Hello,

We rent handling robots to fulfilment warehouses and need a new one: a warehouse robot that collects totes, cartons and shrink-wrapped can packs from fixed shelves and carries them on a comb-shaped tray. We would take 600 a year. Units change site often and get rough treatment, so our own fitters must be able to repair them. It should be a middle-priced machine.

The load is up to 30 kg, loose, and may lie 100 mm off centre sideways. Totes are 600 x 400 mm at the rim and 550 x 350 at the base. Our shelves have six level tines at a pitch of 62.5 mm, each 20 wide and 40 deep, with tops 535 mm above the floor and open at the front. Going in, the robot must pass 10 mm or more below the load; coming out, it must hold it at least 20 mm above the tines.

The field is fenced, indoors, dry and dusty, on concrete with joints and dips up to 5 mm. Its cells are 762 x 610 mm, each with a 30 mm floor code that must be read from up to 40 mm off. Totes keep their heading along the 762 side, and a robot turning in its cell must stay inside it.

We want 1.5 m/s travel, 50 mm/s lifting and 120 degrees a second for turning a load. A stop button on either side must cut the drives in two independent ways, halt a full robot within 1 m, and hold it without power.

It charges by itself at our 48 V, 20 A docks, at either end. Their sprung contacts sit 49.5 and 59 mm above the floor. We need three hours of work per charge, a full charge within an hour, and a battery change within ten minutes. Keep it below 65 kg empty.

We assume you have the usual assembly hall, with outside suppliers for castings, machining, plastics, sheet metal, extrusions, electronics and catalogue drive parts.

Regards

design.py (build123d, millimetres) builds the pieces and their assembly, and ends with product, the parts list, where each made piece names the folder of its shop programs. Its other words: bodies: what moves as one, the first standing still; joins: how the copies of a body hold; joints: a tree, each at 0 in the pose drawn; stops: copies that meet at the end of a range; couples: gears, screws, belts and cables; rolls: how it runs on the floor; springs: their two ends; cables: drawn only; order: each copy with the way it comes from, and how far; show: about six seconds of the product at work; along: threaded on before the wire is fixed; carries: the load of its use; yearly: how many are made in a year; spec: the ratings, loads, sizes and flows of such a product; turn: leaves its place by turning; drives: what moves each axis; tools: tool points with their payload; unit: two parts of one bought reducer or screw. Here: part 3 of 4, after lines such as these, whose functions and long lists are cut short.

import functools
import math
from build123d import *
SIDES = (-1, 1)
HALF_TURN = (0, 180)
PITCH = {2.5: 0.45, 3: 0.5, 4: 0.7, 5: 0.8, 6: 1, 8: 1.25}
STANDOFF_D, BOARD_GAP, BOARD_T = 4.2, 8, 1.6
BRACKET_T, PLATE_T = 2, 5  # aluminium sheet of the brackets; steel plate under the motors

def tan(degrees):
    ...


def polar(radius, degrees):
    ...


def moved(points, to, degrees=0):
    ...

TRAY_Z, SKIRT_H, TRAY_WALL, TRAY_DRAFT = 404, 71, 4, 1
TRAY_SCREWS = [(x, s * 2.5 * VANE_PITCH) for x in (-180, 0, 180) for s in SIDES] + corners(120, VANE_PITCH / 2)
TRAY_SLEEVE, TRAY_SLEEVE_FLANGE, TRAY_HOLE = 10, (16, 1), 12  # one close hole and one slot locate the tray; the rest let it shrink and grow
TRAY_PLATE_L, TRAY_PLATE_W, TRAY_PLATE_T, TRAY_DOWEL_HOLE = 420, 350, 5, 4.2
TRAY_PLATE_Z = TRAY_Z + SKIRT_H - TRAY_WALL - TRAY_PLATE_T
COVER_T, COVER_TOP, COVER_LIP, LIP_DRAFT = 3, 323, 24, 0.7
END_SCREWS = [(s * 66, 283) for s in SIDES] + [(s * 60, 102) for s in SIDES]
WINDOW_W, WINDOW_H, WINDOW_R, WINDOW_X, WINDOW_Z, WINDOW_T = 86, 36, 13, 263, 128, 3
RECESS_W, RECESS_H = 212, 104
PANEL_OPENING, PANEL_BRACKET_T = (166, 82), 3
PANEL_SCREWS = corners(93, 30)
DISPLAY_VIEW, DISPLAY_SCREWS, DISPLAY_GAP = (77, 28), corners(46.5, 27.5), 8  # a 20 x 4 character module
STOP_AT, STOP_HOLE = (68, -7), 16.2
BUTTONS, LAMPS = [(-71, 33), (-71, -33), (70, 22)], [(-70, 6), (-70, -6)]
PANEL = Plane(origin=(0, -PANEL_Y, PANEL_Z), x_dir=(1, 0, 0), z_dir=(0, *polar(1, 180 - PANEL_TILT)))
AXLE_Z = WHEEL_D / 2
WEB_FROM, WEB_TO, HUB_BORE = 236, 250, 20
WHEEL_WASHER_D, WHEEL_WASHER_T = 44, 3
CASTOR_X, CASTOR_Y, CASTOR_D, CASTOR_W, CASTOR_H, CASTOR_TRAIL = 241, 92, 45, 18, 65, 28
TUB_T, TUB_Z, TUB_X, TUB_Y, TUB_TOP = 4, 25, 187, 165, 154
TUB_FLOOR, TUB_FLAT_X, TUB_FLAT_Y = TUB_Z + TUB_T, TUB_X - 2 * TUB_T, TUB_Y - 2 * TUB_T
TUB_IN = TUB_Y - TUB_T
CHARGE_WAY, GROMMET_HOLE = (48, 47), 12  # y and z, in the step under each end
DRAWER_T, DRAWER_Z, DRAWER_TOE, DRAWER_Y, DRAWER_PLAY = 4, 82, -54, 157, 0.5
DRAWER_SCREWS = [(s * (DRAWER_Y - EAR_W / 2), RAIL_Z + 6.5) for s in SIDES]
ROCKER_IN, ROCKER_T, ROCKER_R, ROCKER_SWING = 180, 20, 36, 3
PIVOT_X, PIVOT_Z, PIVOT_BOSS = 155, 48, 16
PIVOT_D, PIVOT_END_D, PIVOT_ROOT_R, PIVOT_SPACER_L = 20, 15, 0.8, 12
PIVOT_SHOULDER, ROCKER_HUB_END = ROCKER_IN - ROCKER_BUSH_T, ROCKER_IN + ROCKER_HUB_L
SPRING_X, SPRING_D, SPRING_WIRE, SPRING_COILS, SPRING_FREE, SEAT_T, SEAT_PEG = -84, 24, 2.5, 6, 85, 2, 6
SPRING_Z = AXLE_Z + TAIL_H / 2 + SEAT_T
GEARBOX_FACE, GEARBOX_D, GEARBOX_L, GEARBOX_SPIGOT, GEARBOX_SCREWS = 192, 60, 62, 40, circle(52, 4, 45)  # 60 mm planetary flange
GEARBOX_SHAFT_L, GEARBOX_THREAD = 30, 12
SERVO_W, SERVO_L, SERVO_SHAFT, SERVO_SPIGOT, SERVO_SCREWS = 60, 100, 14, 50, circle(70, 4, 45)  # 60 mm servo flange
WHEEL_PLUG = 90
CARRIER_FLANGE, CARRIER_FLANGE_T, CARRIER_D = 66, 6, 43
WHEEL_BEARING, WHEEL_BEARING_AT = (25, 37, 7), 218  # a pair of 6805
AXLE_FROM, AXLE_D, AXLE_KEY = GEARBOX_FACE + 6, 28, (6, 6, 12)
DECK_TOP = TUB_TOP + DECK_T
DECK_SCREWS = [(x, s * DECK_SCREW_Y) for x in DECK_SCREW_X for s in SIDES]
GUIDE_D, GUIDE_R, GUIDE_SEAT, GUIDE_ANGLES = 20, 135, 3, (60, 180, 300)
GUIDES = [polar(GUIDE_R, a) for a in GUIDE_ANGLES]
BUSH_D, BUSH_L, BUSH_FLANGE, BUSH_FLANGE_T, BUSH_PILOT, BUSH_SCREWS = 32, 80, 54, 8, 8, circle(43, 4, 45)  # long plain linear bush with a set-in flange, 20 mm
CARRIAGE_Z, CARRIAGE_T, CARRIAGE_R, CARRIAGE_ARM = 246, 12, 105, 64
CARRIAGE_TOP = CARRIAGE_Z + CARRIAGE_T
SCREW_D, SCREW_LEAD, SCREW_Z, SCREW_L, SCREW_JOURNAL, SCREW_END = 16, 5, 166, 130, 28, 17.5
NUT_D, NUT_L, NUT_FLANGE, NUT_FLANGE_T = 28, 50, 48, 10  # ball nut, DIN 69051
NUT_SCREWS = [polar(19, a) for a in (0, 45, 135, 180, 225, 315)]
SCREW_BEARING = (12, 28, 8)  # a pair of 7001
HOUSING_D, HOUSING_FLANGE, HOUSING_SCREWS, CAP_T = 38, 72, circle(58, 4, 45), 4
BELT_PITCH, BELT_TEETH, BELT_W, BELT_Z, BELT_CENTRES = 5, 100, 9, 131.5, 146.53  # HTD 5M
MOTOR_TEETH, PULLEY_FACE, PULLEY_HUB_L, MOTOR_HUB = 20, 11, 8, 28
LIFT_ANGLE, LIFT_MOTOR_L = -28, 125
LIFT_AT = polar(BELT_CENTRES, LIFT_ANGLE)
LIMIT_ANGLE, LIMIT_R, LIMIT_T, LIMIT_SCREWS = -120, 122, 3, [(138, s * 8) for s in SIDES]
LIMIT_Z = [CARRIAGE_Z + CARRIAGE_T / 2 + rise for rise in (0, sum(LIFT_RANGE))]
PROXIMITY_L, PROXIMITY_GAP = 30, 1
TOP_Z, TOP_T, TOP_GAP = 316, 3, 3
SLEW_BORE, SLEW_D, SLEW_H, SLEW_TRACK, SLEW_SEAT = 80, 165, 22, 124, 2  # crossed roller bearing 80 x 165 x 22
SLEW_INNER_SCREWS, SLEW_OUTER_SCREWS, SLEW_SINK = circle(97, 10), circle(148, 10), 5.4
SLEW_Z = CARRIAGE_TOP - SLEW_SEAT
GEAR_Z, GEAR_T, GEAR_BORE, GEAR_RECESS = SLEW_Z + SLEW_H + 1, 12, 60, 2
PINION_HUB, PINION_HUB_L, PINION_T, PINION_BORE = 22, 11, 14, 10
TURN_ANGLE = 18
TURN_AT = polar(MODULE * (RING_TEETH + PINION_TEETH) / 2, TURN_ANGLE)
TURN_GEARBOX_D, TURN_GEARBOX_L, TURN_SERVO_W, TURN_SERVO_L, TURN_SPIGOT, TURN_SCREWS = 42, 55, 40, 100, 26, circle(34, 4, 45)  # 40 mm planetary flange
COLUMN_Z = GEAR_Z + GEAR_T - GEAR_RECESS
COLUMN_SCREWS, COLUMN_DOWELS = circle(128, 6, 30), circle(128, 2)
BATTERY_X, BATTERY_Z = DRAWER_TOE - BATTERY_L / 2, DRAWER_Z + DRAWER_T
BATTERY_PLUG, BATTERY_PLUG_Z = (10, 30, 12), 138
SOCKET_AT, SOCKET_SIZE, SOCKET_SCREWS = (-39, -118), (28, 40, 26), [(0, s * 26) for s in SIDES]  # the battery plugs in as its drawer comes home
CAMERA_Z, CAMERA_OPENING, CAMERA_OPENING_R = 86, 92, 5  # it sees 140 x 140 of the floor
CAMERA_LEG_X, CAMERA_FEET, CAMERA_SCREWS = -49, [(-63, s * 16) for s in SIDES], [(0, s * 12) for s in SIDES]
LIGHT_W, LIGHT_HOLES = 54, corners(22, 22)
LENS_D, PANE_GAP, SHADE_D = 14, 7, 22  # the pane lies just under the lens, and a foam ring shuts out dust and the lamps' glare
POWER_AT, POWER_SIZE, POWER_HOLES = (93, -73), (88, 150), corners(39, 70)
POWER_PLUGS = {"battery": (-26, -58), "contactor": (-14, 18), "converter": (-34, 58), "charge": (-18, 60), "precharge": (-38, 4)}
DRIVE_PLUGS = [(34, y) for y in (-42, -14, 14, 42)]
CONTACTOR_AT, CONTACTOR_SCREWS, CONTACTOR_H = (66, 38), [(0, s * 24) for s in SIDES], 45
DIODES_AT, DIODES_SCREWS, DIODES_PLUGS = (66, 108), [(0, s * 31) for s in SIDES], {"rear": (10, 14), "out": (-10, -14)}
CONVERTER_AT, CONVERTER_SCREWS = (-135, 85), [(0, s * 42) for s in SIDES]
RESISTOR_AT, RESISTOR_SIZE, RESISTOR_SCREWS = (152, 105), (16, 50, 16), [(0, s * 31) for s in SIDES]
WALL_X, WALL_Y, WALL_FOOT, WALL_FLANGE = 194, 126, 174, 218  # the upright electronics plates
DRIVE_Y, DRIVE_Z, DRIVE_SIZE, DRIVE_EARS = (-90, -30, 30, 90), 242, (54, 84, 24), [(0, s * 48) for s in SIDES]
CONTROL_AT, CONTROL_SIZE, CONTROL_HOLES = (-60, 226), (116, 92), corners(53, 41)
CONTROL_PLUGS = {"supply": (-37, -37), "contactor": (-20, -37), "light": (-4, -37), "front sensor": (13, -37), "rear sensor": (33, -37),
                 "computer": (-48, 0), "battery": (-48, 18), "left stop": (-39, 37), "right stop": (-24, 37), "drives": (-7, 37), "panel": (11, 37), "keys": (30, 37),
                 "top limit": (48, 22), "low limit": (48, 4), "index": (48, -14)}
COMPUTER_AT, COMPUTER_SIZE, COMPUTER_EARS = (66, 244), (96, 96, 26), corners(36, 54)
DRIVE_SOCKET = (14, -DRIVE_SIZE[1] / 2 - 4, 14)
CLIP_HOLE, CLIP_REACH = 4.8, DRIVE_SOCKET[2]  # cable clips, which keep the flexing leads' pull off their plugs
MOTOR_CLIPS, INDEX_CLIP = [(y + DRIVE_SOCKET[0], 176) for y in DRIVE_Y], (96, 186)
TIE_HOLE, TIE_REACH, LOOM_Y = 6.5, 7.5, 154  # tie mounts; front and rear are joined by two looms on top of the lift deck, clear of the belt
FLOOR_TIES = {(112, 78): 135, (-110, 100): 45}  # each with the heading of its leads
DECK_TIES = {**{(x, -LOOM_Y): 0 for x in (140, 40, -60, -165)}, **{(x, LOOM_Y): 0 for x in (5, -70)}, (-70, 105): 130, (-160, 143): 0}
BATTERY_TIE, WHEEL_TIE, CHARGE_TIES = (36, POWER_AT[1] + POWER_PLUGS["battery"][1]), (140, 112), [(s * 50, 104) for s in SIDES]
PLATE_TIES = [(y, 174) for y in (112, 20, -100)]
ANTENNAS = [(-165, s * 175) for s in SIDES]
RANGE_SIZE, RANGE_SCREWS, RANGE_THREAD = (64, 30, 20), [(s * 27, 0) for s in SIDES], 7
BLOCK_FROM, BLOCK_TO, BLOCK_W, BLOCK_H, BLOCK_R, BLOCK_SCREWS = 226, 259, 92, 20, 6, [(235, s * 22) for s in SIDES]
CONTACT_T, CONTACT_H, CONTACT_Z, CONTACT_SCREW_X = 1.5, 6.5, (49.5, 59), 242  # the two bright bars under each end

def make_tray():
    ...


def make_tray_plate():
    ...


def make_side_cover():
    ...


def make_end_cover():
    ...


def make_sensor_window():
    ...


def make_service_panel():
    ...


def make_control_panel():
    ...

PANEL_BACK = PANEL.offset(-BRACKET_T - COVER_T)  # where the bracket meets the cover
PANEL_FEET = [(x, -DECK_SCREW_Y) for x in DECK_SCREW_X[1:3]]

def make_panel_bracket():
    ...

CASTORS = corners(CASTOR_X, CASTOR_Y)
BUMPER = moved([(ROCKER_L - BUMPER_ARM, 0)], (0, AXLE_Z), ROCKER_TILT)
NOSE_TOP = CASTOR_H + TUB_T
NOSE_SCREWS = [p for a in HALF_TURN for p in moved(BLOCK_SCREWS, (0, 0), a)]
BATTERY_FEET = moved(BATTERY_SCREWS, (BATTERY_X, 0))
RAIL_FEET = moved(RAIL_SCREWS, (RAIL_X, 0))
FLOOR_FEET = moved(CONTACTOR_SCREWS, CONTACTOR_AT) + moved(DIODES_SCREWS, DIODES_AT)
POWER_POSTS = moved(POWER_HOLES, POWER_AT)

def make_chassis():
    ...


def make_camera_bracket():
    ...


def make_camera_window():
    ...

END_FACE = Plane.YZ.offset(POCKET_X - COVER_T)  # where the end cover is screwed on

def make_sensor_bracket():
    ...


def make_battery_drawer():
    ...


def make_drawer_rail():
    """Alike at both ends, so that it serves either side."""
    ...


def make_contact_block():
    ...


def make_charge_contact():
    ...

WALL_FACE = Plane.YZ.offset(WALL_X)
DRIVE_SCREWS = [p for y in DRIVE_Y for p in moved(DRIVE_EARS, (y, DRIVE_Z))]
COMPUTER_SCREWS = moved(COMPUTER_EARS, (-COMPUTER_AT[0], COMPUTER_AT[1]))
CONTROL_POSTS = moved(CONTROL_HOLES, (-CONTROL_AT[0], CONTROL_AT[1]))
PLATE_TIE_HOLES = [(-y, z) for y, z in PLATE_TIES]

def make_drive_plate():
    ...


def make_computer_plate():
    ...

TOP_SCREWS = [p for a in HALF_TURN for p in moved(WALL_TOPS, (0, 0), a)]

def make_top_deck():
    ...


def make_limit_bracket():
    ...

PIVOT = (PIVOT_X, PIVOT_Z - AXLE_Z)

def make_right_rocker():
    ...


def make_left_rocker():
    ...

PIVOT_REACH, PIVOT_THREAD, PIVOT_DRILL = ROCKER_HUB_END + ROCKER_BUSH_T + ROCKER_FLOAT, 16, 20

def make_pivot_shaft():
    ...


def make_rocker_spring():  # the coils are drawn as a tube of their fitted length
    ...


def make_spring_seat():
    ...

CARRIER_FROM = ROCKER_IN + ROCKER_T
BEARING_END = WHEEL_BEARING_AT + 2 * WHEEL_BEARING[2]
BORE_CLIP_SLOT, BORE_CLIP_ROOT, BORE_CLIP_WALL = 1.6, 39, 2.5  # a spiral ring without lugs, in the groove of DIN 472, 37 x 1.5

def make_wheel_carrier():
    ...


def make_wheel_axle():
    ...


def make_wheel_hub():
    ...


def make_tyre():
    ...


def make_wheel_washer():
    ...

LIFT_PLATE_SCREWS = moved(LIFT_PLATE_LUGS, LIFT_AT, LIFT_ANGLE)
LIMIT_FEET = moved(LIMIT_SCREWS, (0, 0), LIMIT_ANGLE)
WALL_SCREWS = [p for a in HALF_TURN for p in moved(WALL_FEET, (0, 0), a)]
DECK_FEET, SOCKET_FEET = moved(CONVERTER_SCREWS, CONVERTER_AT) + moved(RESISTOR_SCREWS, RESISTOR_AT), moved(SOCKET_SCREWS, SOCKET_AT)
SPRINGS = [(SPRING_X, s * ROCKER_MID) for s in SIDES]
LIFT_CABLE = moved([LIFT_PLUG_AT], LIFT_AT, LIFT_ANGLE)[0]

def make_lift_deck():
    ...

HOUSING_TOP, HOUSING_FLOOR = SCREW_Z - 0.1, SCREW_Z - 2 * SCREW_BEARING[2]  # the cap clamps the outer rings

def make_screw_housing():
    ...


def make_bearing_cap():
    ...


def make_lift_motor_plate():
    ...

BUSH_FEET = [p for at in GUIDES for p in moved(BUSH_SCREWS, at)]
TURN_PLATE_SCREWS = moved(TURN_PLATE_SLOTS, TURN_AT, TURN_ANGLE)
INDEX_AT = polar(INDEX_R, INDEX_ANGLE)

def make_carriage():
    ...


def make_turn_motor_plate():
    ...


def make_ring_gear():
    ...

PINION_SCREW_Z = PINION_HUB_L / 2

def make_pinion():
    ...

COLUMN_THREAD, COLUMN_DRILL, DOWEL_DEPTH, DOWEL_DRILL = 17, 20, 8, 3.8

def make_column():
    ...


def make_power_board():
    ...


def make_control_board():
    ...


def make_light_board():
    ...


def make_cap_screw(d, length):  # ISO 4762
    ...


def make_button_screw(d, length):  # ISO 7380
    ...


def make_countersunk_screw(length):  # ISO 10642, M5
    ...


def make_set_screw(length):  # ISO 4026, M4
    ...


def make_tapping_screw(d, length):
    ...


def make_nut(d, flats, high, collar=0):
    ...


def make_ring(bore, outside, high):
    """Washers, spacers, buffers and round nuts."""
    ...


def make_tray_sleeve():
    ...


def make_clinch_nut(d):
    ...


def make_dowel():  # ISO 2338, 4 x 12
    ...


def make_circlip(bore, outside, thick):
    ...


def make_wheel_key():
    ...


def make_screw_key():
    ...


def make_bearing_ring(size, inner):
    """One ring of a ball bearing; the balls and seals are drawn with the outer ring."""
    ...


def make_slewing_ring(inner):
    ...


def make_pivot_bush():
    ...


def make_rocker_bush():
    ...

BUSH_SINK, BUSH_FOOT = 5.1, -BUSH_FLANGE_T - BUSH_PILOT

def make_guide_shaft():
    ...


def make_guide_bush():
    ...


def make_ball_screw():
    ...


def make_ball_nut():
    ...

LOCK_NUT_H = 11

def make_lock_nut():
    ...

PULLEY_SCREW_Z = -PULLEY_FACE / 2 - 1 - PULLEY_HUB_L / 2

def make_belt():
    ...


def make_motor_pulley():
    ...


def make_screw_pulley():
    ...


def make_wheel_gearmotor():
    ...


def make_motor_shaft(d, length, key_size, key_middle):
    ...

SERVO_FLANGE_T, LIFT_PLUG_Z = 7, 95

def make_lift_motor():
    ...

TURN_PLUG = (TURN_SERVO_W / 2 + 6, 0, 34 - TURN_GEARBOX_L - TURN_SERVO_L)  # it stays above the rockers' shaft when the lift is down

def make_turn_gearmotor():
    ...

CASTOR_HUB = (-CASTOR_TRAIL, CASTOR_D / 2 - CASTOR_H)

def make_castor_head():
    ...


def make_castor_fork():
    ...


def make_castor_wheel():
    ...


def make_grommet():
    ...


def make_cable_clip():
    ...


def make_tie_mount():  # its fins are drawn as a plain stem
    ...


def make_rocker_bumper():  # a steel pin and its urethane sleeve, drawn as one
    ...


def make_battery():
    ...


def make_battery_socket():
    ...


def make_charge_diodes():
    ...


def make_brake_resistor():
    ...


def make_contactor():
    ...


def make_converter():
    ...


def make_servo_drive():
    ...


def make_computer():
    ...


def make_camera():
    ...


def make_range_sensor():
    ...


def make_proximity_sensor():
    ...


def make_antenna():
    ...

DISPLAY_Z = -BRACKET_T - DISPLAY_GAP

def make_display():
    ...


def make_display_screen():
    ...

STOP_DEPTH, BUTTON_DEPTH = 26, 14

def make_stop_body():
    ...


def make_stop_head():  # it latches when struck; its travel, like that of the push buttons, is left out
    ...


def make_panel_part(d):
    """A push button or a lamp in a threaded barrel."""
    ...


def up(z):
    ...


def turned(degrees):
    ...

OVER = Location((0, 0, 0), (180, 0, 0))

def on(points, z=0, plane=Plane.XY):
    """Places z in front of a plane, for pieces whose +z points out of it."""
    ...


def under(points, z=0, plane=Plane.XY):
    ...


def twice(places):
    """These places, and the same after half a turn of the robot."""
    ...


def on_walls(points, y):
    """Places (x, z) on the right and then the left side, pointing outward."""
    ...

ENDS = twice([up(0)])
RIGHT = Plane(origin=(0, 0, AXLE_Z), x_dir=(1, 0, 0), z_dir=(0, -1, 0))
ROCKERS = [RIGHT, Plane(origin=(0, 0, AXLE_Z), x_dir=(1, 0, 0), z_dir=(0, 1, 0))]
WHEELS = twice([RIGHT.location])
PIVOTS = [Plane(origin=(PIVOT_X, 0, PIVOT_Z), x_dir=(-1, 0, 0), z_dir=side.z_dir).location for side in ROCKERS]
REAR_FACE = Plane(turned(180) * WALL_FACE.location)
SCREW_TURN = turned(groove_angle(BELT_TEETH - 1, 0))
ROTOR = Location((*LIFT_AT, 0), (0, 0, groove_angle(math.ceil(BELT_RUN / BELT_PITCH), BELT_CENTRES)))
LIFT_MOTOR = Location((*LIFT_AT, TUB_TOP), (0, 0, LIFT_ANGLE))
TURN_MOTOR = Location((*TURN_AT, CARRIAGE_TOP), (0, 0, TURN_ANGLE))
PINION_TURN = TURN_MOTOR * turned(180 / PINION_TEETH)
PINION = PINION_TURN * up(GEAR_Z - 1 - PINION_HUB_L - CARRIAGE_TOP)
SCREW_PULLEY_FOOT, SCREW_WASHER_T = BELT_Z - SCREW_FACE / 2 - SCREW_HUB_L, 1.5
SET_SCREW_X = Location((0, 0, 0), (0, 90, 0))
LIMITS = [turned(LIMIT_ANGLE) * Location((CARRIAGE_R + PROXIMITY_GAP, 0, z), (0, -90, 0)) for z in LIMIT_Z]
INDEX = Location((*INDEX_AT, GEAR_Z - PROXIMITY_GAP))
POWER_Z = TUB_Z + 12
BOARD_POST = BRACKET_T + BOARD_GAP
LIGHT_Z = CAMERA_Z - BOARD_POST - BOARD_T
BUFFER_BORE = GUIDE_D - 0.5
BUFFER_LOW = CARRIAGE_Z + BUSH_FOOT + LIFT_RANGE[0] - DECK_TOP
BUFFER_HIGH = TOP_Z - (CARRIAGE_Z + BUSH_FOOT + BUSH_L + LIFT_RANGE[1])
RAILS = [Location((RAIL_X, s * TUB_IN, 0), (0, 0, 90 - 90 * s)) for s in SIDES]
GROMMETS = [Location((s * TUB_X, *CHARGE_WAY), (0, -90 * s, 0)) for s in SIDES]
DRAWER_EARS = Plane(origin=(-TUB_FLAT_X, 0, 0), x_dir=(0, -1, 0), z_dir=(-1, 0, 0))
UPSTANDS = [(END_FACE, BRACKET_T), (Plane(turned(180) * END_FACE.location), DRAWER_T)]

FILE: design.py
CONTACT_SCREWS = on_walls([(CONTACT_SCREW_X, z) for z in CONTACT_Z], BLOCK_W / 2 + CONTACT_T)
TIES = {"Chassis-1": [Location((*at, TUB_FLOOR), (0, 0, heading + 90)) for at, heading in FLOOR_TIES.items()] + [p * OVER * turned(90) for p in on_walls([WHEEL_TIE], TUB_IN)]
        + [p * OVER for p in on_walls(CHARGE_TIES, TUB_IN)[2:]],
        "Lift deck-1": [Location((*at, DECK_TOP), (0, 0, heading + 90)) for at, heading in DECK_TIES.items()] + [under([BATTERY_TIE], TUB_TOP)[0] * turned(90)],
        "Computer plate-1": [p * turned(90) for p in on(PLATE_TIE_HOLES, 0, REAR_FACE)]}
TRAY_DECK = TRAY_Z + SKIRT_H

if __name__ == "__main__":
    cap, button, clinch, ring = (functools.cache(f) for f in (make_cap_screw, make_button_screw, make_clinch_nut, make_ring))
    side_cover, end_cover, window = make_side_cover(), make_end_cover(), make_sensor_window()
    panel_bracket, rail, block, contact = make_panel_bracket(), make_drawer_rail(), make_contact_block(), make_charge_contact()
    rocker_bush, spring, seat, carrier, axle = make_rocker_bush(), make_rocker_spring(), make_spring_seat(), make_wheel_carrier(), make_wheel_axle()
    hub, tyre, wheel_washer, wheel_key = make_wheel_hub(), make_tyre(), make_wheel_washer(), make_wheel_key()
    gearmotor, gearbox_shaft = make_wheel_gearmotor(), make_motor_shaft(SERVO_SHAFT, GEARBOX_SHAFT_L, (5, 5, 16), 14)
    wheel_outer, wheel_inner, screw_outer, screw_inner = (make_bearing_ring(size, inner) for size in (WHEEL_BEARING, SCREW_BEARING) for inner in (False, True))
    bore_clip, pivot_bush, bumper = make_circlip(BORE_CLIP_ROOT - 2 * BORE_CLIP_WALL, BORE_CLIP_ROOT, 1.5), make_pivot_bush(), make_rocker_bumper()
    castor_head, castor_fork, castor_wheel, grommet = make_castor_head(), make_castor_fork(), make_castor_wheel(), make_grommet()
    guide, guide_bush, countersunk, dowel = make_guide_shaft(), make_guide_bush(), make_countersunk_screw(20), make_dowel()
    tie_mount, tray_sleeve, cable_clip = make_tie_mount(), make_tray_sleeve(), make_cable_clip()
    stiff_nut, sensor_nut, small_nut = make_nut(8, 13, 6.8, collar=2.4), make_nut(8, 13, 4), make_nut(2.5, 5, 2)
    block_screw, contact_screw = make_tapping_screw(4.2, 16), make_tapping_screw(2.9, 9.5)
    drive, range_sensor, proximity, antenna = make_servo_drive(), make_range_sensor(), make_proximity_sensor(), make_antenna()
    stop_body, stop_head, push_button, lamp = make_stop_body(), make_stop_head(), make_panel_part(8), make_panel_part(6)

    assembly = Compound(children=[
        up(0) * make_chassis(),  # Chassis-1
        *[p * clinch(6) for p in under(DECK_SCREWS, TUB_TOP - TUB_T)],  # Deck nut
        *[p * rail for p in RAILS],  # Drawer rail
        *[p * button(5, 12) for p in on_walls(RAIL_FEET, TUB_Y)],  # Rail screw
        up(0) * make_battery_drawer(),  # Battery drawer-1
        *[p * button(5, 12) for p in on(DRAWER_SCREWS, DRAWER_T, DRAWER_EARS)],  # Drawer screw
        *[p * castor_head for p in on(CASTORS, CASTOR_H)],  # Castor head
        *[p * castor_fork for p in on(CASTORS, CASTOR_H)],  # Castor fork
        *[p * Location((CASTOR_HUB[0], 0, CASTOR_HUB[1])) * castor_wheel for p in on(CASTORS, CASTOR_H)],  # Castor wheel
        *[p * stiff_nut for p in on(CASTORS, NOSE_TOP)],  # Castor nut
        *[p * grommet for p in GROMMETS],  # Grommet
        *[p * tie_mount for places in TIES.values() for p in places],  # Tie mount

        *[p * block for p in ENDS],  # Contact block
        *[p * contact for p in twice([up(z) for z in CONTACT_Z])],  # Charge contact
        *[p * contact_screw for p in twice(CONTACT_SCREWS)],  # Contact screw
        up(0) * make_sensor_bracket(),  # Sensor bracket-1
        *[p * block_screw for p in on(NOSE_SCREWS[:2], NOSE_TOP + BRACKET_T) + on(NOSE_SCREWS[2:], NOSE_TOP)],  # Block screw
        *[p * clinch(4) for face, t in UPSTANDS for p in under(END_SCREWS[2:], -t, face)],  # Bracket nut
        *[p * range_sensor for face, t in UPSTANDS for p in on([(0, WINDOW_Z)], -t, face)],  # Range sensor
        *[p * button(3, 8) for p in twice(on(moved(RANGE_SCREWS, (0, WINDOW_Z)), 0, END_FACE))],  # Range sensor screw

        up(0) * make_camera_bracket(),  # Camera bracket-1
        *[p * button(4, 6) for p in on(CAMERA_FEET, TUB_FLOOR + BRACKET_T)],  # Camera bracket screw
        up(CAMERA_Z) * make_camera(),  # Floor camera-1
        *[p * button(3, 6) for p in under(CAMERA_SCREWS, CAMERA_Z - BRACKET_T)],  # Camera screw
        *[p * ring(3, STANDOFF_D, BOARD_POST) for p in under(LIGHT_HOLES, CAMERA_Z)],  # Light post
        up(CAMERA_Z - BOARD_POST) * OVER * make_light_board(),  # Light board-1
        up(LIGHT_Z - PANE_GAP) * ring(LENS_D, SHADE_D, PANE_GAP),  # Lens shade-1
        *[p * ring(3.2, 6, PANE_GAP) for p in under(LIGHT_HOLES, LIGHT_Z)],  # Window spacer
        up(LIGHT_Z - PANE_GAP - WINDOW_T) * make_camera_window(),  # Camera window-1
        *[p * button(3, 16) for p in under(LIGHT_HOLES, LIGHT_Z - PANE_GAP - WINDOW_T)],  # Window screw

        Location((BATTERY_X, 0, BATTERY_Z)) * make_battery(),  # Battery-1
        *[p * button(5, 12) for p in under(BATTERY_FEET, DRAWER_Z)],  # Battery screw
        under([SOCKET_AT], TUB_TOP)[0] * make_battery_socket(),  # Battery socket-1
        Location((*CONTACTOR_AT, TUB_FLOOR)) * make_contactor(),  # Contactor-1
        Location((*DIODES_AT, TUB_FLOOR)) * make_charge_diodes(),  # Charge diodes-1
        *[p * button(4, 6) for p in on(FLOOR_FEET, TUB_FLOOR + 2)],  # Floor screw
        Location((*CONVERTER_AT, DECK_TOP)) * make_converter(),  # Converter-1
        Location((*RESISTOR_AT, DECK_TOP)) * make_brake_resistor(),  # Brake resistor-1
        *[p * button(4, 8) for p in on(DECK_FEET, DECK_TOP + 2) + under(SOCKET_FEET, TUB_TOP - 2)],  # Deck part screw
        *[p * ring(3, STANDOFF_D, POWER_Z - TUB_Z) for p in on(POWER_POSTS, TUB_Z)],  # Power post
        Location((*POWER_AT, POWER_Z)) * make_power_board(),  # Power board-1
        *[p * button(3, 6) for p in on(POWER_POSTS, POWER_Z + BOARD_T)],  # Power board screw

        *[p * up(TUB_Y) * pivot_bush for p in PIVOTS],  # Pivot bush
        on([PIVOT], 0, RIGHT)[0] * make_pivot_shaft(),  # Pivot shaft-1

        *[p * up(PIVOT_SHOULDER - PIVOT_SPACER_L) * ring(PIVOT_D + 0.1, 28, PIVOT_SPACER_L) for p in PIVOTS],  # Pivot spacer
        *[p * mouth * rocker_bush for p in PIVOTS for mouth in (up(ROCKER_IN) * OVER, up(ROCKER_HUB_END))],  # Rocker bush
        *[p * up(PIVOT_REACH) * ring(6.4, 24, 3) for p in PIVOTS],  # Pivot washer
        *[p * up(PIVOT_REACH + 3) * button(6, 16) for p in PIVOTS],  # Pivot screw
        *[p * bumper for p in on_walls(BUMPER, TUB_Y)],  # Rocker bumper
        *[p * OVER * stiff_nut for p in on_walls(BUMPER, TUB_IN)],  # Bumper nut
        ROCKERS[0].location * make_right_rocker(),  # Right rocker-1
        ROCKERS[1].location * make_left_rocker(),  # Left rocker-1
        *[p * seat for p in on(SPRINGS, SPRING_Z - SEAT_T) + under(SPRINGS, TUB_TOP)],  # Spring seat
        *[p * spring for p in on(SPRINGS, SPRING_Z)],  # Rocker spring
        *[p * up(GEARBOX_FACE) * gearmotor for p in WHEELS],  # Wheel gearmotor
        *[p * up(GEARBOX_FACE) * gearbox_shaft for p in WHEELS],  # Wheel gearbox shaft
        *[p * carrier for p in WHEELS],  # Wheel carrier
        *[p * cap(5, 25) for p in twice(on(GEARBOX_SCREWS, CARRIER_FROM + CARRIER_FLANGE_T, RIGHT))],  # Gearbox screw
        *[p * up(WHEEL_BEARING_AT + k * WHEEL_BEARING[2]) * wheel_outer for p in WHEELS for k in range(2)],  # Wheel bearing outer
        *[p * up(WHEEL_BEARING_AT + k * WHEEL_BEARING[2]) * wheel_inner for p in WHEELS for k in range(2)],  # Wheel bearing inner
        *[p * up(WHEEL_BEARING_AT - 1.55) * bore_clip for p in WHEELS],  # Bore circlip
        *[p * axle for p in WHEELS],  # Wheel axle
        *[p * up(BEARING_END) * ring(WHEEL_BEARING[0] + 0.1, AXLE_D, WEB_FROM - BEARING_END) for p in WHEELS],  # Wheel spacer
        *[p * wheel_key for p in WHEELS],  # Wheel key
        *[p * hub for p in WHEELS],  # Wheel hub
        *[p * tyre for p in WHEELS],  # Tyre
        *[p * up(WEB_TO) * wheel_washer for p in WHEELS],  # Wheel washer
        *[p * up(WEB_TO + WHEEL_WASHER_T) * ring(8.4, 24, 2) for p in WHEELS],  # Large washer
        *[p * up(WEB_TO + WHEEL_WASHER_T + 2) * button(8, 20) for p in WHEELS],  # Wheel screw

        up(0) * make_lift_deck(),  # Lift deck-1
        *[p * cap(6, 20) for p in on([at for at in DECK_SCREWS if abs(at[0]) > RECESS_W / 2], DECK_TOP) + twice(on(PANEL_FEET, DECK_TOP + PANEL_BRACKET_T))],  # Deck screw
        *[p * guide for p in on(GUIDES, DECK_TOP - GUIDE_SEAT)],  # Guide shaft
        *[p * button(8, 20) for p in under(GUIDES, TUB_TOP) + on(GUIDES, TOP_Z + TOP_T)],  # Guide screw
        *[p * ring(BUFFER_BORE, BUSH_D, BUFFER_LOW) for p in on(GUIDES, DECK_TOP)],  # Low buffer
        *[p * ring(BUFFER_BORE, BUSH_D, BUFFER_HIGH) for p in under(GUIDES, TOP_Z)],  # Top buffer
        up(0) * make_screw_housing(),  # Screw housing-1
        *[up(HOUSING_FLOOR + k * SCREW_BEARING[2]) * screw_outer for k in range(2)],  # Screw bearing outer
        *[up(HOUSING_FLOOR + k * SCREW_BEARING[2]) * screw_inner for k in range(2)],  # Screw bearing inner
        up(SCREW_Z) * make_bearing_cap(),  # Bearing cap-1
        *[p * button(5, 16) for p in under(HOUSING_SCREWS, TUB_TOP)],  # Housing screw
        SCREW_TURN * up(SCREW_Z) * make_ball_screw(),  # Ball screw-1
        up(HOUSING_FLOOR - LOCK_NUT_H) * make_lock_nut(),  # Lock nut-1
        SCREW_TURN * up(SCREW_Z) * make_screw_key(),  # Screw key-1
        SCREW_TURN * up(BELT_Z) * make_screw_pulley(),  # Screw pulley-1
        up(SCREW_PULLEY_FOOT - SCREW_WASHER_T) * ring(4.3, 16, SCREW_WASHER_T),  # Pulley washer-1
        up(SCREW_PULLEY_FOOT - SCREW_WASHER_T) * OVER * button(4, 10),  # Pulley screw-1
        LIFT_MOTOR * up(-PLATE_T) * make_lift_motor_plate(),  # Lift motor plate-1
        *[p * ring(6.4, 12, 1.6) for p in on(LIFT_PLATE_SCREWS, DECK_TOP)],  # Lift plate washer
        *[p * cap(6, 16) for p in on(LIFT_PLATE_SCREWS, DECK_TOP + 1.6)],  # Lift plate screw
        LIFT_MOTOR * OVER * make_lift_motor(),  # Lift motor-1
        *[p * cap(5, 12) for p in on(moved(SERVO_SCREWS, LIFT_AT, LIFT_ANGLE), TUB_TOP + SERVO_FLANGE_T)],  # Lift motor screw
        ROTOR * up(TUB_TOP) * OVER * make_motor_shaft(SERVO_SHAFT, 30, (5, 5, 20), 17),  # Lift motor shaft-1
        ROTOR * up(BELT_Z) * OVER * make_motor_pulley(),  # Motor pulley-1
        ROTOR * Location((MOTOR_HUB / 2, 0, BELT_Z - PULLEY_SCREW_Z)) * SET_SCREW_X * make_set_screw(5),  # Motor pulley set screw-1
        turned(LIFT_ANGLE) * up(BELT_Z) * make_belt(),  # Lift belt-1
        turned(LIMIT_ANGLE) * make_limit_bracket(),  # Limit bracket-1
        *[p * button(5, 12) for p in on(LIMIT_FEET, DECK_TOP + LIMIT_T)],  # Limit bracket screw
        *[p * proximity for p in LIMITS + [INDEX]],  # Proximity sensor
        *[p * sensor_nut for p in [at * up(CARRIAGE_R + PROXIMITY_GAP - LIMIT_R) * OVER for at in LIMITS] + on([INDEX_AT], CARRIAGE_TOP)],  # Sensor nut
        *[p * antenna for p in on(ANTENNAS, DECK_TOP)],  # Antenna

        up(CARRIAGE_Z) * make_carriage(),  # Carriage-1
        *[p * guide_bush for p in on(GUIDES, CARRIAGE_Z)],  # Guide bush
        *[p * cap(5, 12) for p in under(BUSH_FEET, CARRIAGE_Z - BUSH_FLANGE_T + BUSH_SINK)],  # Bush screw
        up(CARRIAGE_Z) * make_ball_nut(),  # Ball nut-1
        *[p * button(5, 20) for p in under(NUT_SCREWS, CARRIAGE_Z - NUT_FLANGE_T)],  # Ball nut screw
        up(SLEW_Z) * make_slewing_ring(False),  # Slewing ring outer-1
        up(SLEW_Z) * make_slewing_ring(True),  # Slewing ring inner-1
        *[p * cap(5, 25) for p in on(SLEW_OUTER_SCREWS, SLEW_Z + SLEW_H - SLEW_SINK)],  # Slewing ring screw
        TURN_MOTOR * make_turn_motor_plate(),  # Turn motor plate-1
        *[p * button(5, 16) for p in on(TURN_PLATE_SCREWS, CARRIAGE_TOP + PLATE_T)],  # Turn plate screw
        TURN_MOTOR * make_turn_gearmotor(),  # Turn gearmotor-1
        *[p * button(4, 12) for p in on(moved(TURN_SCREWS, TURN_AT, TURN_ANGLE), CARRIAGE_TOP + PLATE_T)],  # Turn motor screw
        PINION_TURN * make_motor_shaft(PINION_BORE, 30, (3, 3, 18), 19),  # Turn gearbox shaft-1
        PINION * make_pinion(),  # Pinion-1
        PINION * on([(0, PINION_SCREW_Z)], PINION_HUB / 2, Plane.XZ)[0] * make_set_screw(6),  # Pinion set screw-1
        up(GEAR_Z) * make_ring_gear(),  # Ring gear-1
        *[p * cap(5, 25) for p in on(SLEW_INNER_SCREWS, COLUMN_Z)],  # Ring gear screw
        up(COLUMN_Z) * make_column(),  # Column-1
        *[p * countersunk for p in under(COLUMN_SCREWS, GEAR_Z) + on(COLUMN_SCREWS, TRAY_PLATE_Z + TRAY_PLATE_T)],  # Column screw
        *[p * dowel for p in on(COLUMN_DOWELS, TRAY_PLATE_Z - DOWEL_DEPTH)],  # Column dowel
        up(TRAY_PLATE_Z) * make_tray_plate(),  # Tray plate-1
        *[p * clinch(5) for p in under(TRAY_SCREWS, TRAY_PLATE_Z)],  # Tray nut
        up(TRAY_Z) * make_tray(),  # Tray-1
        *[p * tray_sleeve for p in on(TRAY_SCREWS, TRAY_DECK)],  # Tray sleeve
        *[p * button(5, 14) for p in on(TRAY_SCREWS, TRAY_DECK + TRAY_SLEEVE_FLANGE[1])],  # Tray screw

        up(0) * make_drive_plate(),  # Drive plate-1
        turned(180) * make_computer_plate(),  # Computer plate-1
        *[p * button(5, 10) for p in on(WALL_SCREWS, DECK_TOP + BRACKET_T)],  # Plate foot screw
        *[p * clinch(5) for p in under(TOP_SCREWS, TOP_Z - BRACKET_T)],  # Top deck nut
        *[p * clinch(4) for p in under(DRIVE_SCREWS, -BRACKET_T, WALL_FACE) + under(COMPUTER_SCREWS, -BRACKET_T, REAR_FACE)],  # Case nut
        *[p * drive for p in on([(y, DRIVE_Z) for y in DRIVE_Y], 0, WALL_FACE)],  # Servo drive
        on([(-COMPUTER_AT[0], COMPUTER_AT[1])], 0, REAR_FACE)[0] * make_computer(),  # Computer-1
        *[p * button(4, 8) for p in on(DRIVE_SCREWS, 2, WALL_FACE) + on(COMPUTER_SCREWS, 2, REAR_FACE)],  # Case screw
        *[p * ring(3, STANDOFF_D, BOARD_POST) for p in on(CONTROL_POSTS, -BRACKET_T, REAR_FACE)],  # Control post
        on([(-CONTROL_AT[0], CONTROL_AT[1])], BOARD_GAP, REAR_FACE)[0] * make_control_board(),  # Control board-1
        *[p * button(3, 6) for p in on(CONTROL_POSTS, BOARD_GAP + BOARD_T, REAR_FACE)],  # Control board screw
        *[p * cable_clip for p in on(MOTOR_CLIPS, 0, WALL_FACE) + [under([INDEX_CLIP], -BRACKET_T, REAR_FACE)[0] * turned(90)]],  # Cable clip
        up(0) * make_top_deck(),  # Top deck-1
        *[p * button(5, 10) for p in on(TOP_SCREWS, TOP_Z + TOP_T)],  # Top deck screw
        *[p * clinch(4) for p in twice(under(END_SCREWS[:2], -TOP_T, END_FACE))],  # Tab nut

        *[p * end_cover for p in ENDS],  # End cover
        *[p * window for p in twice(on([(0, WINDOW_Z)], WINDOW_X, Plane.YZ))],  # Sensor window
        *[p * button(4, 10) for p in twice(on(END_SCREWS, COVER_T, END_FACE))],  # End cover screw
        *[p * panel_bracket for p in ENDS],  # Panel bracket
        *[p * clinch(5) for p in twice(under(PANEL_SCREWS, -PANEL_BRACKET_T, PANEL_BACK))],  # Panel nut
        *[p * side_cover for p in ENDS],  # Side cover
        PANEL.location * make_control_panel(),  # Control panel-1
        turned(180) * PANEL.location * make_service_panel(),  # Service panel-1
        *[p * button(5, 12) for p in twice(on(PANEL_SCREWS, 0, PANEL))],  # Panel screw
        PANEL.location * make_display(),  # Display-1
        PANEL.location * make_display_screen(),  # Display screen-1
        *[p * ring(2.7, 5, DISPLAY_GAP) for p in on(DISPLAY_SCREWS, DISPLAY_Z, PANEL)],  # Display spacer
        *[p * button(2.5, 16) for p in on(DISPLAY_SCREWS, 0, PANEL)],  # Display screw
        *[p * small_nut for p in under(DISPLAY_SCREWS, DISPLAY_Z - BOARD_T, PANEL)],  # Display nut
        *[p * stop_body for p in twice(on([STOP_AT], 0, PANEL))],  # Stop button
        *[p * stop_head for p in twice(on([STOP_AT], 0, PANEL))],  # Stop head
        *[p * ring(16, 21, 4) for p in twice(under([STOP_AT], -BRACKET_T, PANEL))],  # Stop nut
        *[p * push_button for p in on(BUTTONS, 0, PANEL)],  # Push button
        *[p * ring(8, 11, 2.5) for p in under(BUTTONS, -BRACKET_T, PANEL)],  # Button nut
        *[p * lamp for p in on(LAMPS, 0, PANEL)],  # Lamp
        *[p * ring(6, 9, 2) for p in under(LAMPS, -BRACKET_T, PANEL)],  # Lamp nut
    ])


# Harness

def cable(d, *way):
    """A cable along straight runs with round corners. A tuple (body, point, direction) is taken as it stands."""
    radius, through = 3.2 * d, []
    points = [Vector(p[1] if isinstance(p, tuple) and isinstance(p[0], str) else p) for p in way]
    for k, (given, p) in enumerate(zip(way, points)):
        before, after = [(b - a).normalized() if a != b else None for a, b in ((points[max(k - 1, 0)], p), (p, points[min(k + 1, len(way) - 1)]))]
        if isinstance(given, tuple) and isinstance(given[0], str):
            marks = [(given[0], p, Vector(given[2]))]
        elif before is None or after is None:
            marks = [("frame", p, after if before is None else before)]
        else:
            setback = max(radius * tan(before.get_angle(after) / 2), d)
            marks = [("frame", p - before * setback, before), ("frame", p + after * setback, after)]
        through += [[body, [round(v, 1) for v in at], [round(v, 3) for v in heading.normalized()]] for body, at, heading in marks]
    return {"d": d, "finish": "black rubber", "through": through}


def bridge(start, z, *over, end):
    """From start straight up or down to the level z, across, and straight to end."""
    return [start, (*start[:2], z), *[(*p, z) for p in over], (*end[:2], z), end]


def beside(points, by):
    return [tuple(Vector(p) + by) for p in points]


def power_plug(at):
    return (*moved([POWER_PLUGS.get(at, at)], POWER_AT)[0], POWER_Z + BOARD_T)


def terminal(row):
    """The contactor's rows: main contacts, coil, mirror contact."""
    return CONTACTOR_AT[0], CONTACTOR_AT[1] + 11 * row, TUB_FLOOR + CONTACTOR_H


def diode_plug(name):
    return (*moved([DIODES_PLUGS[name]], DIODES_AT)[0], TUB_FLOOR + 25)


def converter_plug(side):
    return (*moved([(-10, side * 24)], CONVERTER_AT)[0], DECK_TOP + 25)


def battery_socket(y, z):
    return SOCKET_AT[0] + SOCKET_SIZE[0] / 2, y, z


def drive_socket(k, side):
    return WALL_X + DRIVE_SOCKET[2], DRIVE_Y[k] + side * DRIVE_SOCKET[0], DRIVE_Z + DRIVE_SOCKET[1] - 4


def drive_bus(k, side):
    return WALL_X + DRIVE_SIZE[2] + 4, DRIVE_Y[k] + side * 6, DRIVE_Z + 26


def computer_socket(k):
    return -WALL_X - 16, COMPUTER_AT[0] + 18 * k, COMPUTER_AT[1] - COMPUTER_SIZE[1] / 2 - 6


LOOM_X = -227  # where the leads of the control board are tied
FLOOR_RUN, DECK_RUN, WALL_RUN, SHELF_RUN = TUB_FLOOR + TIE_REACH, DECK_TOP + TIE_REACH, TUB_IN - TIE_REACH, NOSE_TOP + 4
PLATE_RUN = -WALL_X - TIE_REACH


def from_control(name, z=None, loom=LOOM_X):
    """Out of a plug of the control board, and up or down to the level z."""
    u, v = CONTROL_PLUGS[name]
    y, at = CONTROL_AT[0] - u, CONTROL_AT[1] + v
    return [(-WALL_X - BOARD_GAP - BOARD_T, y, at), (loom, y, at)] + ([(loom, y, z)] if z else [])


def round_plate(z, side=-1):
    return [(LOOM_X, side * 105, z), (-WALL_X, side * (WALL_Y + 16), z)]


def into_panel(at, depth, half_turn=0):
    return [tuple((turned(half_turn) * PANEL.location * Location((*at, -z))).position) for z in (depth + 26, depth)]


def limit_lead(name, z):
    _, out = way = from_control(name, loom=LOOM_X + 5)
    back = CARRIAGE_R + PROXIMITY_GAP + PROXIMITY_L
    return [*way, (out[0], -WALL_Y - 5, out[2]), (-130, -WALL_Y - 5, z), (*polar(back + 14, LIMIT_ANGLE), z), (*polar(back, LIMIT_ANGLE), z)]


def charge_lead(end, s):
    """From the tail of the lower or upper contact bar in through the grommet."""
    y, z = CHARGE_WAY[0] + 2.1 * s, CHARGE_WAY[1]
    return [(end * (CONTACT_SCREW_X - 6), BLOCK_W / 2 + 2.5, CONTACT_Z[s > 0]), (end * (TUB_X + 10), y, z), (end * (TUB_FLAT_X - 1), y, z)]


def front_charge_lead(s):
    way = [(PIVOT_X + 5, CHARGE_WAY[0], TUB_FLOOR + 3), (PIVOT_X - 13, CHARGE_WAY[0], TUB_FLOOR + 3), (120, 70, FLOOR_RUN), (104, 86, FLOOR_RUN), (104, DIODES_AT[1], FLOOR_RUN), (DIODES_AT[0] + 25, DIODES_AT[1], FLOOR_RUN)]
    return charge_lead(1, s) + beside(way[:2], (0, 2.1 * s, 0)) + beside(way[2:], (1.5 * s, 1.5 * s, 0))


def rear_charge_lead(s):
    """Along the floor under the drawer, and over the left gearbox between two ties on the wall."""
    (rear, z), (front, _) = CHARGE_TIES
    way = [(-162, CHARGE_WAY[0], FLOOR_RUN), (-84, 126, FLOOR_RUN), (-74, WALL_RUN, FLOOR_RUN), (rear, WALL_RUN, FLOOR_RUN), (rear, WALL_RUN, z + 20), (front, WALL_RUN, z + 20), (front, WALL_RUN, z - 12),
           (*diode_plug("rear")[:2], 78), diode_plug("rear")]
    return charge_lead(-1, s) + beside(way, (0, 2.1 * s, 0))


def wheel_lead(k, side):
    """By a tie on the wall above the rockers' shaft, and slack from there to the motor."""
    socket, plug, (x, z) = drive_socket(k, 1), (12, side * WHEEL_PLUG, AXLE_Z + SERVO_W / 2 + 6), WHEEL_TIE
    rocker = "right rocker" if side < 0 else "left rocker"
    return [socket, (*socket[:2], z), (x + 22, side * WALL_RUN, z), ("frame", (x - 5, side * WALL_RUN, z), (-1, 0, 0)),
            (rocker, (42, side * WHEEL_PLUG, plug[2]), (-1, 0, 0)), (rocker, plug, (-1, 0, 0))]


def right_loom(name, x, lane, loom):
    """From a plug of the control board round its plate, and forward through the ties to x."""
    out = from_control(name, loom=loom)
    return out + beside([(loom, -105, out[1][2]), (-205, -135, DECK_RUN + 8), (-180, -LOOM_Y, DECK_RUN), (x, -LOOM_Y, DECK_RUN)], lane)


def left_loom(name, lane, loom):
    """From a plug of the control board along the ties under the computer, and round its plate."""
    (y, z), out = PLATE_TIES[1], from_control(name, loom=loom)
    return out + beside([(loom, y - 15, out[1][2]), (PLATE_RUN, y - 15, z), (PLATE_RUN, 143, z)], lane)


TURN_SOCKET, TURN_LEAD = (tuple((TURN_MOTOR * Location(TURN_PLUG) * Location((0, y, 0))).position) for y in (11, 41))  # the plug between them is 30 long
TURN_WAY = (*polar(1, TURN_ANGLE + 90), 0)
BACKPACK = -DISPLAY_Z + BOARD_T + 6
INDEX_LOOP = (CLIP_REACH + BRACKET_T - WALL_X, -INDEX_CLIP[0], INDEX_CLIP[1])
CAMERA_WAY = [(-42, 72, DECK_RUN), (-102, 143, DECK_RUN), (-176, 143, DECK_RUN)]  # from the window in the deck to the rear
LEFT_WAY = [(36, 126, 90), (36, 126, DECK_RUN), (20, LOOM_Y, DECK_RUN), (-100, LOOM_Y, DECK_RUN)]  # from the floor up to the left loom

# Rails:  48 V, 30 A (battery, 12 Ah, with its own protection and thermistor) -> battery socket -> power board, main fuse 30 A -> contactor -> four fuses -> drives.
#         48 V, 5 A (power board, fused) -> converter -> 24 V, 4 A -> control board, 2.8 A in all -> computer, sensors, light, display, coils, the drives' logic and the four brakes.
# Charge: 20 A, contact bars (the leads are soldered to their tails) -> one ideal diode for each end -> power board, fuse 25 A -> battery and converter.
#         The bars are dead from within, a crossed charger does no harm, and a flat robot wakes on the dock. The battery reports charge, current and heat by CAN.
# On/off: the panel's upper left button works the battery's own output switch; charging needs no switch.
# Start:  a relay on the power board fills the drives' capacitors through 47 ohms (1.2 A at most). The contactor closes after 0.7 s, once the drives report their voltage,
#         and only if its mirror contact has shown it open.
# Drives 1 to 4 (48 V, 10 A, 20 A peak): right wheel, lift, turn, left wheel. One bus cable brings CAN, 24 V and the torque-off line. One hybrid cable from each carries
#         phases, encoder and any brake, which that drive switches. The chopper of drive 4 holds the common bus under 60 V with the brake resistor.
#         Travel is ramped at 1 m/s2 at most, which takes 3 N m a wheel loaded.
# Stops:  each button has two contacts. One chain feeds the contactor's coil; the other is the torque-off line, which blocks all four drives at once and drops
#         the four brakes. The wheels' brakes, 4.8 N m each, stop the loaded robot at 1.6 m/s2 without skidding, and hold it; 140 N pushes it against them.
# Plugs:  on each board, leads of unlike pin-out differ in series, pin count or gender, so that none fits another's socket.
# Inputs: the lift's two working heights, the turn index, two range sensors, the mirror contact, two buttons and two lamps on the control board; camera and antennas on the computer.
CABLES = [
    cable(8, battery_socket(BATTERY_TIE[1], TUB_TOP - TIE_REACH), (*power_plug("battery")[:2], TUB_TOP - TIE_REACH), power_plug("battery")),
    cable(8, *bridge(power_plug("contactor"), 110, end=terminal(-1))),
    cable(3, *bridge(power_plug("precharge"), 98, (45, 38), end=terminal(0))),
    cable(5, *bridge(power_plug("converter"), 90, (41, 10), (41, 60), end=LEFT_WAY[0])[:-2], *beside(LEFT_WAY, (0, 0, -2))[:-1], (-100, LOOM_Y, DECK_RUN - 2), (-112, 125, 206),
          (*converter_plug(-1)[:2], 206), converter_plug(-1)),
    *[cable(6, *bridge(power_plug(at), SHELF_RUN, *[(198 + 7 * (3 - k), -20)] * (k > 1), end=drive_socket(k, -1))) for k, at in enumerate(DRIVE_PLUGS)],
    cable(7, *wheel_lead(0, -1)),
    cable(7, *wheel_lead(3, 1)),
    cable(7, *bridge(drive_socket(1, 1), 125, end=(*LIFT_CABLE, TUB_TOP + LIFT_PLUG_Z - 13))),
    # The turn motor's lead lies free in a level loop between its clip and its plug, here pinned to the frame
    cable(6, drive_socket(2, 1), ("frame", (*drive_socket(2, 1)[:2], TUB_TOP), (0, 0, -1)), ("frame", (184, 66, 112), (-0.4, 1, -0.4)), ("frame", (150, 122, 106), (-1, 0.1, 0)),
          ("carriage", TURN_LEAD, tuple(-Vector(TURN_WAY))), ("carriage", TURN_SOCKET, tuple(-Vector(TURN_WAY)))),
    cable(4, (RESISTOR_AT[0], RESISTOR_AT[1] + RESISTOR_SIZE[1] / 2, DECK_TOP + 10), (RESISTOR_AT[0], 150, DECK_TOP + 10), *bridge((206, 136, DECK_TOP + 10), 290, end=drive_bus(3, 1))),
    *[cable(4, *front_charge_lead(s)) for s in SIDES],
    *[cable(4, *rear_charge_lead(s)) for s in SIDES],
    cable(6, *bridge(diode_plug("out"), 80, (42, 62), (42, 16), end=power_plug("charge"))),
    cable(3, *into_panel(BUTTONS[0], BUTTON_DEPTH)[::-1], (-25, -163, 262), (-25, -163, 178), (-2, -112, 178), (-2, -112, BATTERY_PLUG_Z), battery_socket(-112, BATTERY_PLUG_Z)),
    cable(2.5, *right_loom("battery", -15, (0, 0, 3), -239), (8, -104, DECK_RUN), (8, -104, BATTERY_PLUG_Z), battery_socket(-104, BATTERY_PLUG_Z)),
    cable(4, *right_loom("drives", 170, (0, 2.1, -0.5), -234), *bridge((206, -134, DECK_RUN), 290, end=drive_bus(0, -1))),
    *[cable(4, *bridge(drive_bus(k, 1), 285, end=drive_bus(k + 1, -1))) for k in range(3)],
    cable(4, *right_loom("front sensor", 175, (0, -2.1, -0.5), LOOM_X), (215, -138, DECK_RUN), (238, -85, 160), (238, -20, 160), (238, -20, WINDOW_Z + RANGE_SIZE[1] / 2)),
    cable(4, *from_control("rear sensor", 160, loom=-236), (-236, -20, 160), (-236, -20, WINDOW_Z + RANGE_SIZE[1] / 2)),
    cable(4, *left_loom("supply", (-2.1, 0, 1), -231), (-175, 128, 203), (*converter_plug(1)[:2], 203), converter_plug(1)),
    cable(4, *left_loom("contactor", (2.1, 0, 1), -236), *beside([(-172, LOOM_Y, DECK_RUN), *LEFT_WAY[-2:0:-1]], (0, 0, 2.4)), (42, 120, 90), (*terminal(1)[:2], 90), terminal(1)),
    cable(3, *left_loom("light", (0, 0, -2.6), -241), *beside(CAMERA_WAY[::-1], (0, 0, -2)), (-42, 72, LIGHT_Z - 3), (-42, 0, LIGHT_Z - 3), (2 - LIGHT_W / 2, 0, LIGHT_Z - 3)),
    cable(4, (-21, 0, CAMERA_Z + 14), (-42, 0, CAMERA_Z + 14), (-42, 66, CAMERA_Z + 14), (-42, 66, DECK_RUN + 2), *beside(CAMERA_WAY[1:], (0, 0, 2)), (-216, 136, 164), (*computer_socket(0)[:2], 164), computer_socket(0)),
    cable(4, *from_control("computer", loom=-244), (-244, COMPUTER_AT[0] - 42, COMPUTER_AT[1] - 6), (-WALL_X - COMPUTER_SIZE[2] - 6, COMPUTER_AT[0] - 42, COMPUTER_AT[1] - 6)),
    cable(2.5, (ANTENNAS[0][0] - 8, ANTENNAS[0][1], DECK_TOP + 14), (-190, ANTENNAS[0][1], DECK_TOP + 14), (PLATE_RUN, -150, DECK_TOP + 20), (PLATE_RUN, -112, PLATE_TIES[2][1]), (PLATE_RUN, -25, PLATE_TIES[2][1]),
          (-214, 5, 168), (*computer_socket(-1)[:2], 168), computer_socket(-1)),
    cable(2.5, (ANTENNAS[1][0] - 8, ANTENNAS[1][1], DECK_TOP + 14), (-190, ANTENNAS[1][1], DECK_TOP + 14), (-214, 140, DECK_TOP + 14), (*computer_socket(1)[:2], DECK_TOP + 14), computer_socket(1)),
    *[cable(4, *from_control(f"{hand} stop", 304 + 3 * s), *round_plate(304 + 3 * s, s), (-140, s * 178, 301), (-s * STOP_AT[0], s * 178, 301), *into_panel(STOP_AT, STOP_DEPTH, a))
      for s, hand, a in zip(SIDES, ("right", "left"), HALF_TURN)],
    cable(4, *from_control("panel", 292), *round_plate(292), (-140, -171, 292), (0, -171, 292), *into_panel((0, 0), BACKPACK)),
    *[cable(2, *from_control("keys", 278 + 2.2 * k), *round_plate(278 + 2.2 * k), (-140, -166, 278 + 2.2 * k), (at[0] - 14, -166, 278 + 2.2 * k), *into_panel(at, BUTTON_DEPTH)) for k, at in enumerate(BUTTONS[1:] + LAMPS)],

    *[cable(3, *limit_lead(name, z)) for name, z in zip(("top limit", "low limit"), LIMIT_Z)],
    cable(3, *limit_lead("index", 0)[:3], (INDEX_LOOP[0], -WALL_Y - 5, INDEX_LOOP[2]), ("frame", INDEX_LOOP, (0, 1, 0)), ("frame", (-135, -66, DECK_TOP + 8), (1, 0.1, 0)),
          ("carriage", (*INDEX_AT, GEAR_Z - PROXIMITY_GAP - PROXIMITY_L), (0, 0, 1))),
]


# The product

def copies(name, *numbers):
    return [f"{name}-{k}" for k in numbers]


def each(name, last, first=1):
    return copies(name, *range(first, last + 1))


def share(name, k, count):
    """The copies that belong to side or end k, of count each."""
    return each(name, k * count, (k - 1) * count + 1)


def one(*names, k=1):
    return [f"{name}-{k}" for name in names]


def made(folder, material, finish, **more):
    return {"folder": folder, "material": material, "finish": finish, **more}


def bought(name, material, finish, grams, threads=(), **more):
    return {"bought": name, "material": material, "finish": finish, "grams": grams, **({"threads": list(threads)} if threads else {}), **more}


def standard(size, *names, **more):
    return {name: {"bought": size, **more} for name in names}


def locked(size, *names, **more):
    """Screws with a dry nylon patch on the thread, which does no harm to ABS or acrylic."""
    return standard(size + " with nylon locking patch", *names, **more)


def thread(d, start, end, at=(0, 0), male=False, pitch=None):
    return {"male": male, "d": d, "pitch": pitch or PITCH[d], "from": [*at, start], "to": [*at, end]}


def put(names, way, travel):
    return {"put": names, "from": [round(v, 4) for v in way], "travel": travel}


def group(name, steps, way, travel):
    return [{"group": name, "steps": steps}, put(["@" + name], way, travel)]


def back(way):
    return [-v for v in way]


ABOVE, BELOW = (0, 0, 1), (0, 0, -1)
PLATE, SHEET, STEEL = "aluminium 6061-T6", "aluminium 5052-H32", "mild steel S235"
WHEEL_DRIVE = "servo motor 48 V 200 W 3000 rpm with encoder and spring brake 0.32 N m, on a planetary gearbox 15:1"
LIFT_DRIVE = "servo motor 48 V 200 W 3000 rpm with absolute encoder and spring brake 1.3 N m"
TURN_DRIVE = "servo motor 48 V 50 W 3000 rpm with absolute encoder and spring brake 0.32 N m, 100 long at most, socket 34 from its end, on a planetary gearbox 20:1"
CASTOR = "swivel castor 45 x 18, M8 x 15, polyurethane wheel, 40 kg"
BALL_SCREW = "ball screw and nut 16 x 5, thread 130 long, 13.5 kN"
SLEWING_RING = "bolted crossed roller bearing 80 x 165 x 22, static 50.9 kN"
SCREW_BEARINGS = "angular contact ball bearing 7001, 12 x 28 x 8, sealed"
DISPLAY = "LCD module 20 x 4, blue, 5 V, with I2C backpack"
STOP = "emergency stop button 16 mm, 24 V 2 A, two normally closed contacts"
PRESSED = {"Deck nut": ["Chassis-1"] * len(DECK_SCREWS), "Power post": ["Chassis-1"] * 4, "Light post": ["Camera bracket-1"] * 4, "Control post": ["Computer plate-1"] * 4,
             "Bracket nut": ["Sensor bracket-1"] * 2 + ["Battery drawer-1"] * 2, "Tab nut": ["Top deck-1"] * 4, "Tray nut": ["Tray plate-1"] * len(TRAY_SCREWS),
             "Top deck nut": ["Drive plate-1"] * 2 + ["Computer plate-1"] * 2, "Case nut": ["Drive plate-1"] * len(DRIVE_SCREWS) + ["Computer plate-1"] * len(COMPUTER_SCREWS),
             "Panel nut": ["Panel bracket-1"] * 4 + ["Panel bracket-2"] * 4, "Spring seat": one("Right rocker", "Left rocker") + ["Lift deck-1"] * 2, "Pivot bush": ["Chassis-1"] * 2,
             "Rocker bush": ["Right rocker-1"] * 2 + ["Left rocker-1"] * 2, "Screw key": ["Ball screw-1"], "Tie mount": [host for host, places in TIES.items() for _ in places],
             "Column dowel": ["Column-1"] * 2, "Low buffer": each("Guide shaft", 3), "Top buffer": each("Guide shaft", 3),
             "Wheel bearing outer": copies("Wheel carrier", 1, 1, 2, 2), "Wheel bearing inner": copies("Wheel axle", 1, 1, 2, 2), "Wheel key": each("Wheel axle", 2)}
SNAPPED = {"Bore circlip": each("Wheel carrier", 2), "Grommet": ["Chassis-1"] * 2,
           "Cable clip": ["Drive plate-1"] * len(MOTOR_CLIPS) + ["Computer plate-1"]}
HANDS = [(1, "right", -1), (2, "left", 1)]
FRONT_AND_REAR = [(1, (1, 0, 0)), (2, (-1, 0, 0))]
PANELS = [(1, tuple(PANEL.z_dir)), (2, (0, -PANEL.z_dir.Y, PANEL.z_dir.Z))]


def tie_steps(host):
    places = [(name, place) for name, places in TIES.items() for place in places]
    return [put([f"Tie mount-{k}"], Plane(place).z_dir, 8) for k, (name, place) in enumerate(places, 1) if name == host]


def nose_steps(k, out):
    sides = [put(share("Contact screw", 2 * k - 1 + j, 2), (0, s * out[0], 0), 15) for j, s in enumerate(SIDES)]
    castors = [put(one("Castor head", "Castor fork", "Castor wheel", k=j), BELOW, 25) for j in (5 - 2 * k, 6 - 2 * k)]
    return [put(one("Grommet", k=3 - k), back(out), 10), *castors, put(share("Castor nut", 3 - k, 2), ABOVE, 15),
            *group(f"contacts {k}", [{"put": one("Contact block", k=k)}, put(share("Charge contact", k, 2), out, 30), *sides], BELOW, 70)]


def sensor_steps(k, out):
    return [put(share("Bracket nut", k, 2), back(out), 10), put(one("Range sensor", k=k), back(out), 20), put(share("Range sensor screw", k, 2), out, 12)]


def wall_steps(k, side):
    out, inward = (0, side, 0), (0, -side, 0)
    return [put(one("Pivot bush", "Rocker bumper", k=k), out, 20), put(one("Bumper nut", "Drawer rail", k=k), inward, 15), put(share("Rail screw", k, 2), out, 15)]


def rocker_steps(k, hand, side):
    out, inward = (0, side, 0), (0, -side, 0)
    bearings = [put(one("Wheel bearing outer", "Wheel bearing inner", k=j), inward, 50) for j in (2 * k, 2 * k - 1)]
    carrier = [{"put": one("Wheel carrier", k=k)}, *bearings, put(one("Bore circlip", k=k), inward, 35), put(one("Wheel axle", k=k), inward, 70)]
    rocker = [{"put": [f"{hand.capitalize()} rocker-1"]}, put(one("Rocker bush", k=2 * k - 1), inward, 15), put(one("Rocker bush", k=2 * k), out, 15), put(one("Spring seat", k=k), ABOVE, 15),
              put(one("Wheel gearmotor", "Wheel gearbox shaft", k=k), inward, 50), *group(f"{hand} carrier", carrier, out, 40), put(share("Gearbox screw", k, 4), out, 45)]
    return [put(one("Pivot spacer", k=k), out, 40), *group(f"{hand} rocker", rocker, out, 190),
            *[put(one(name, k=k), out, 20) for name in ("Pivot washer", "Pivot screw")]]
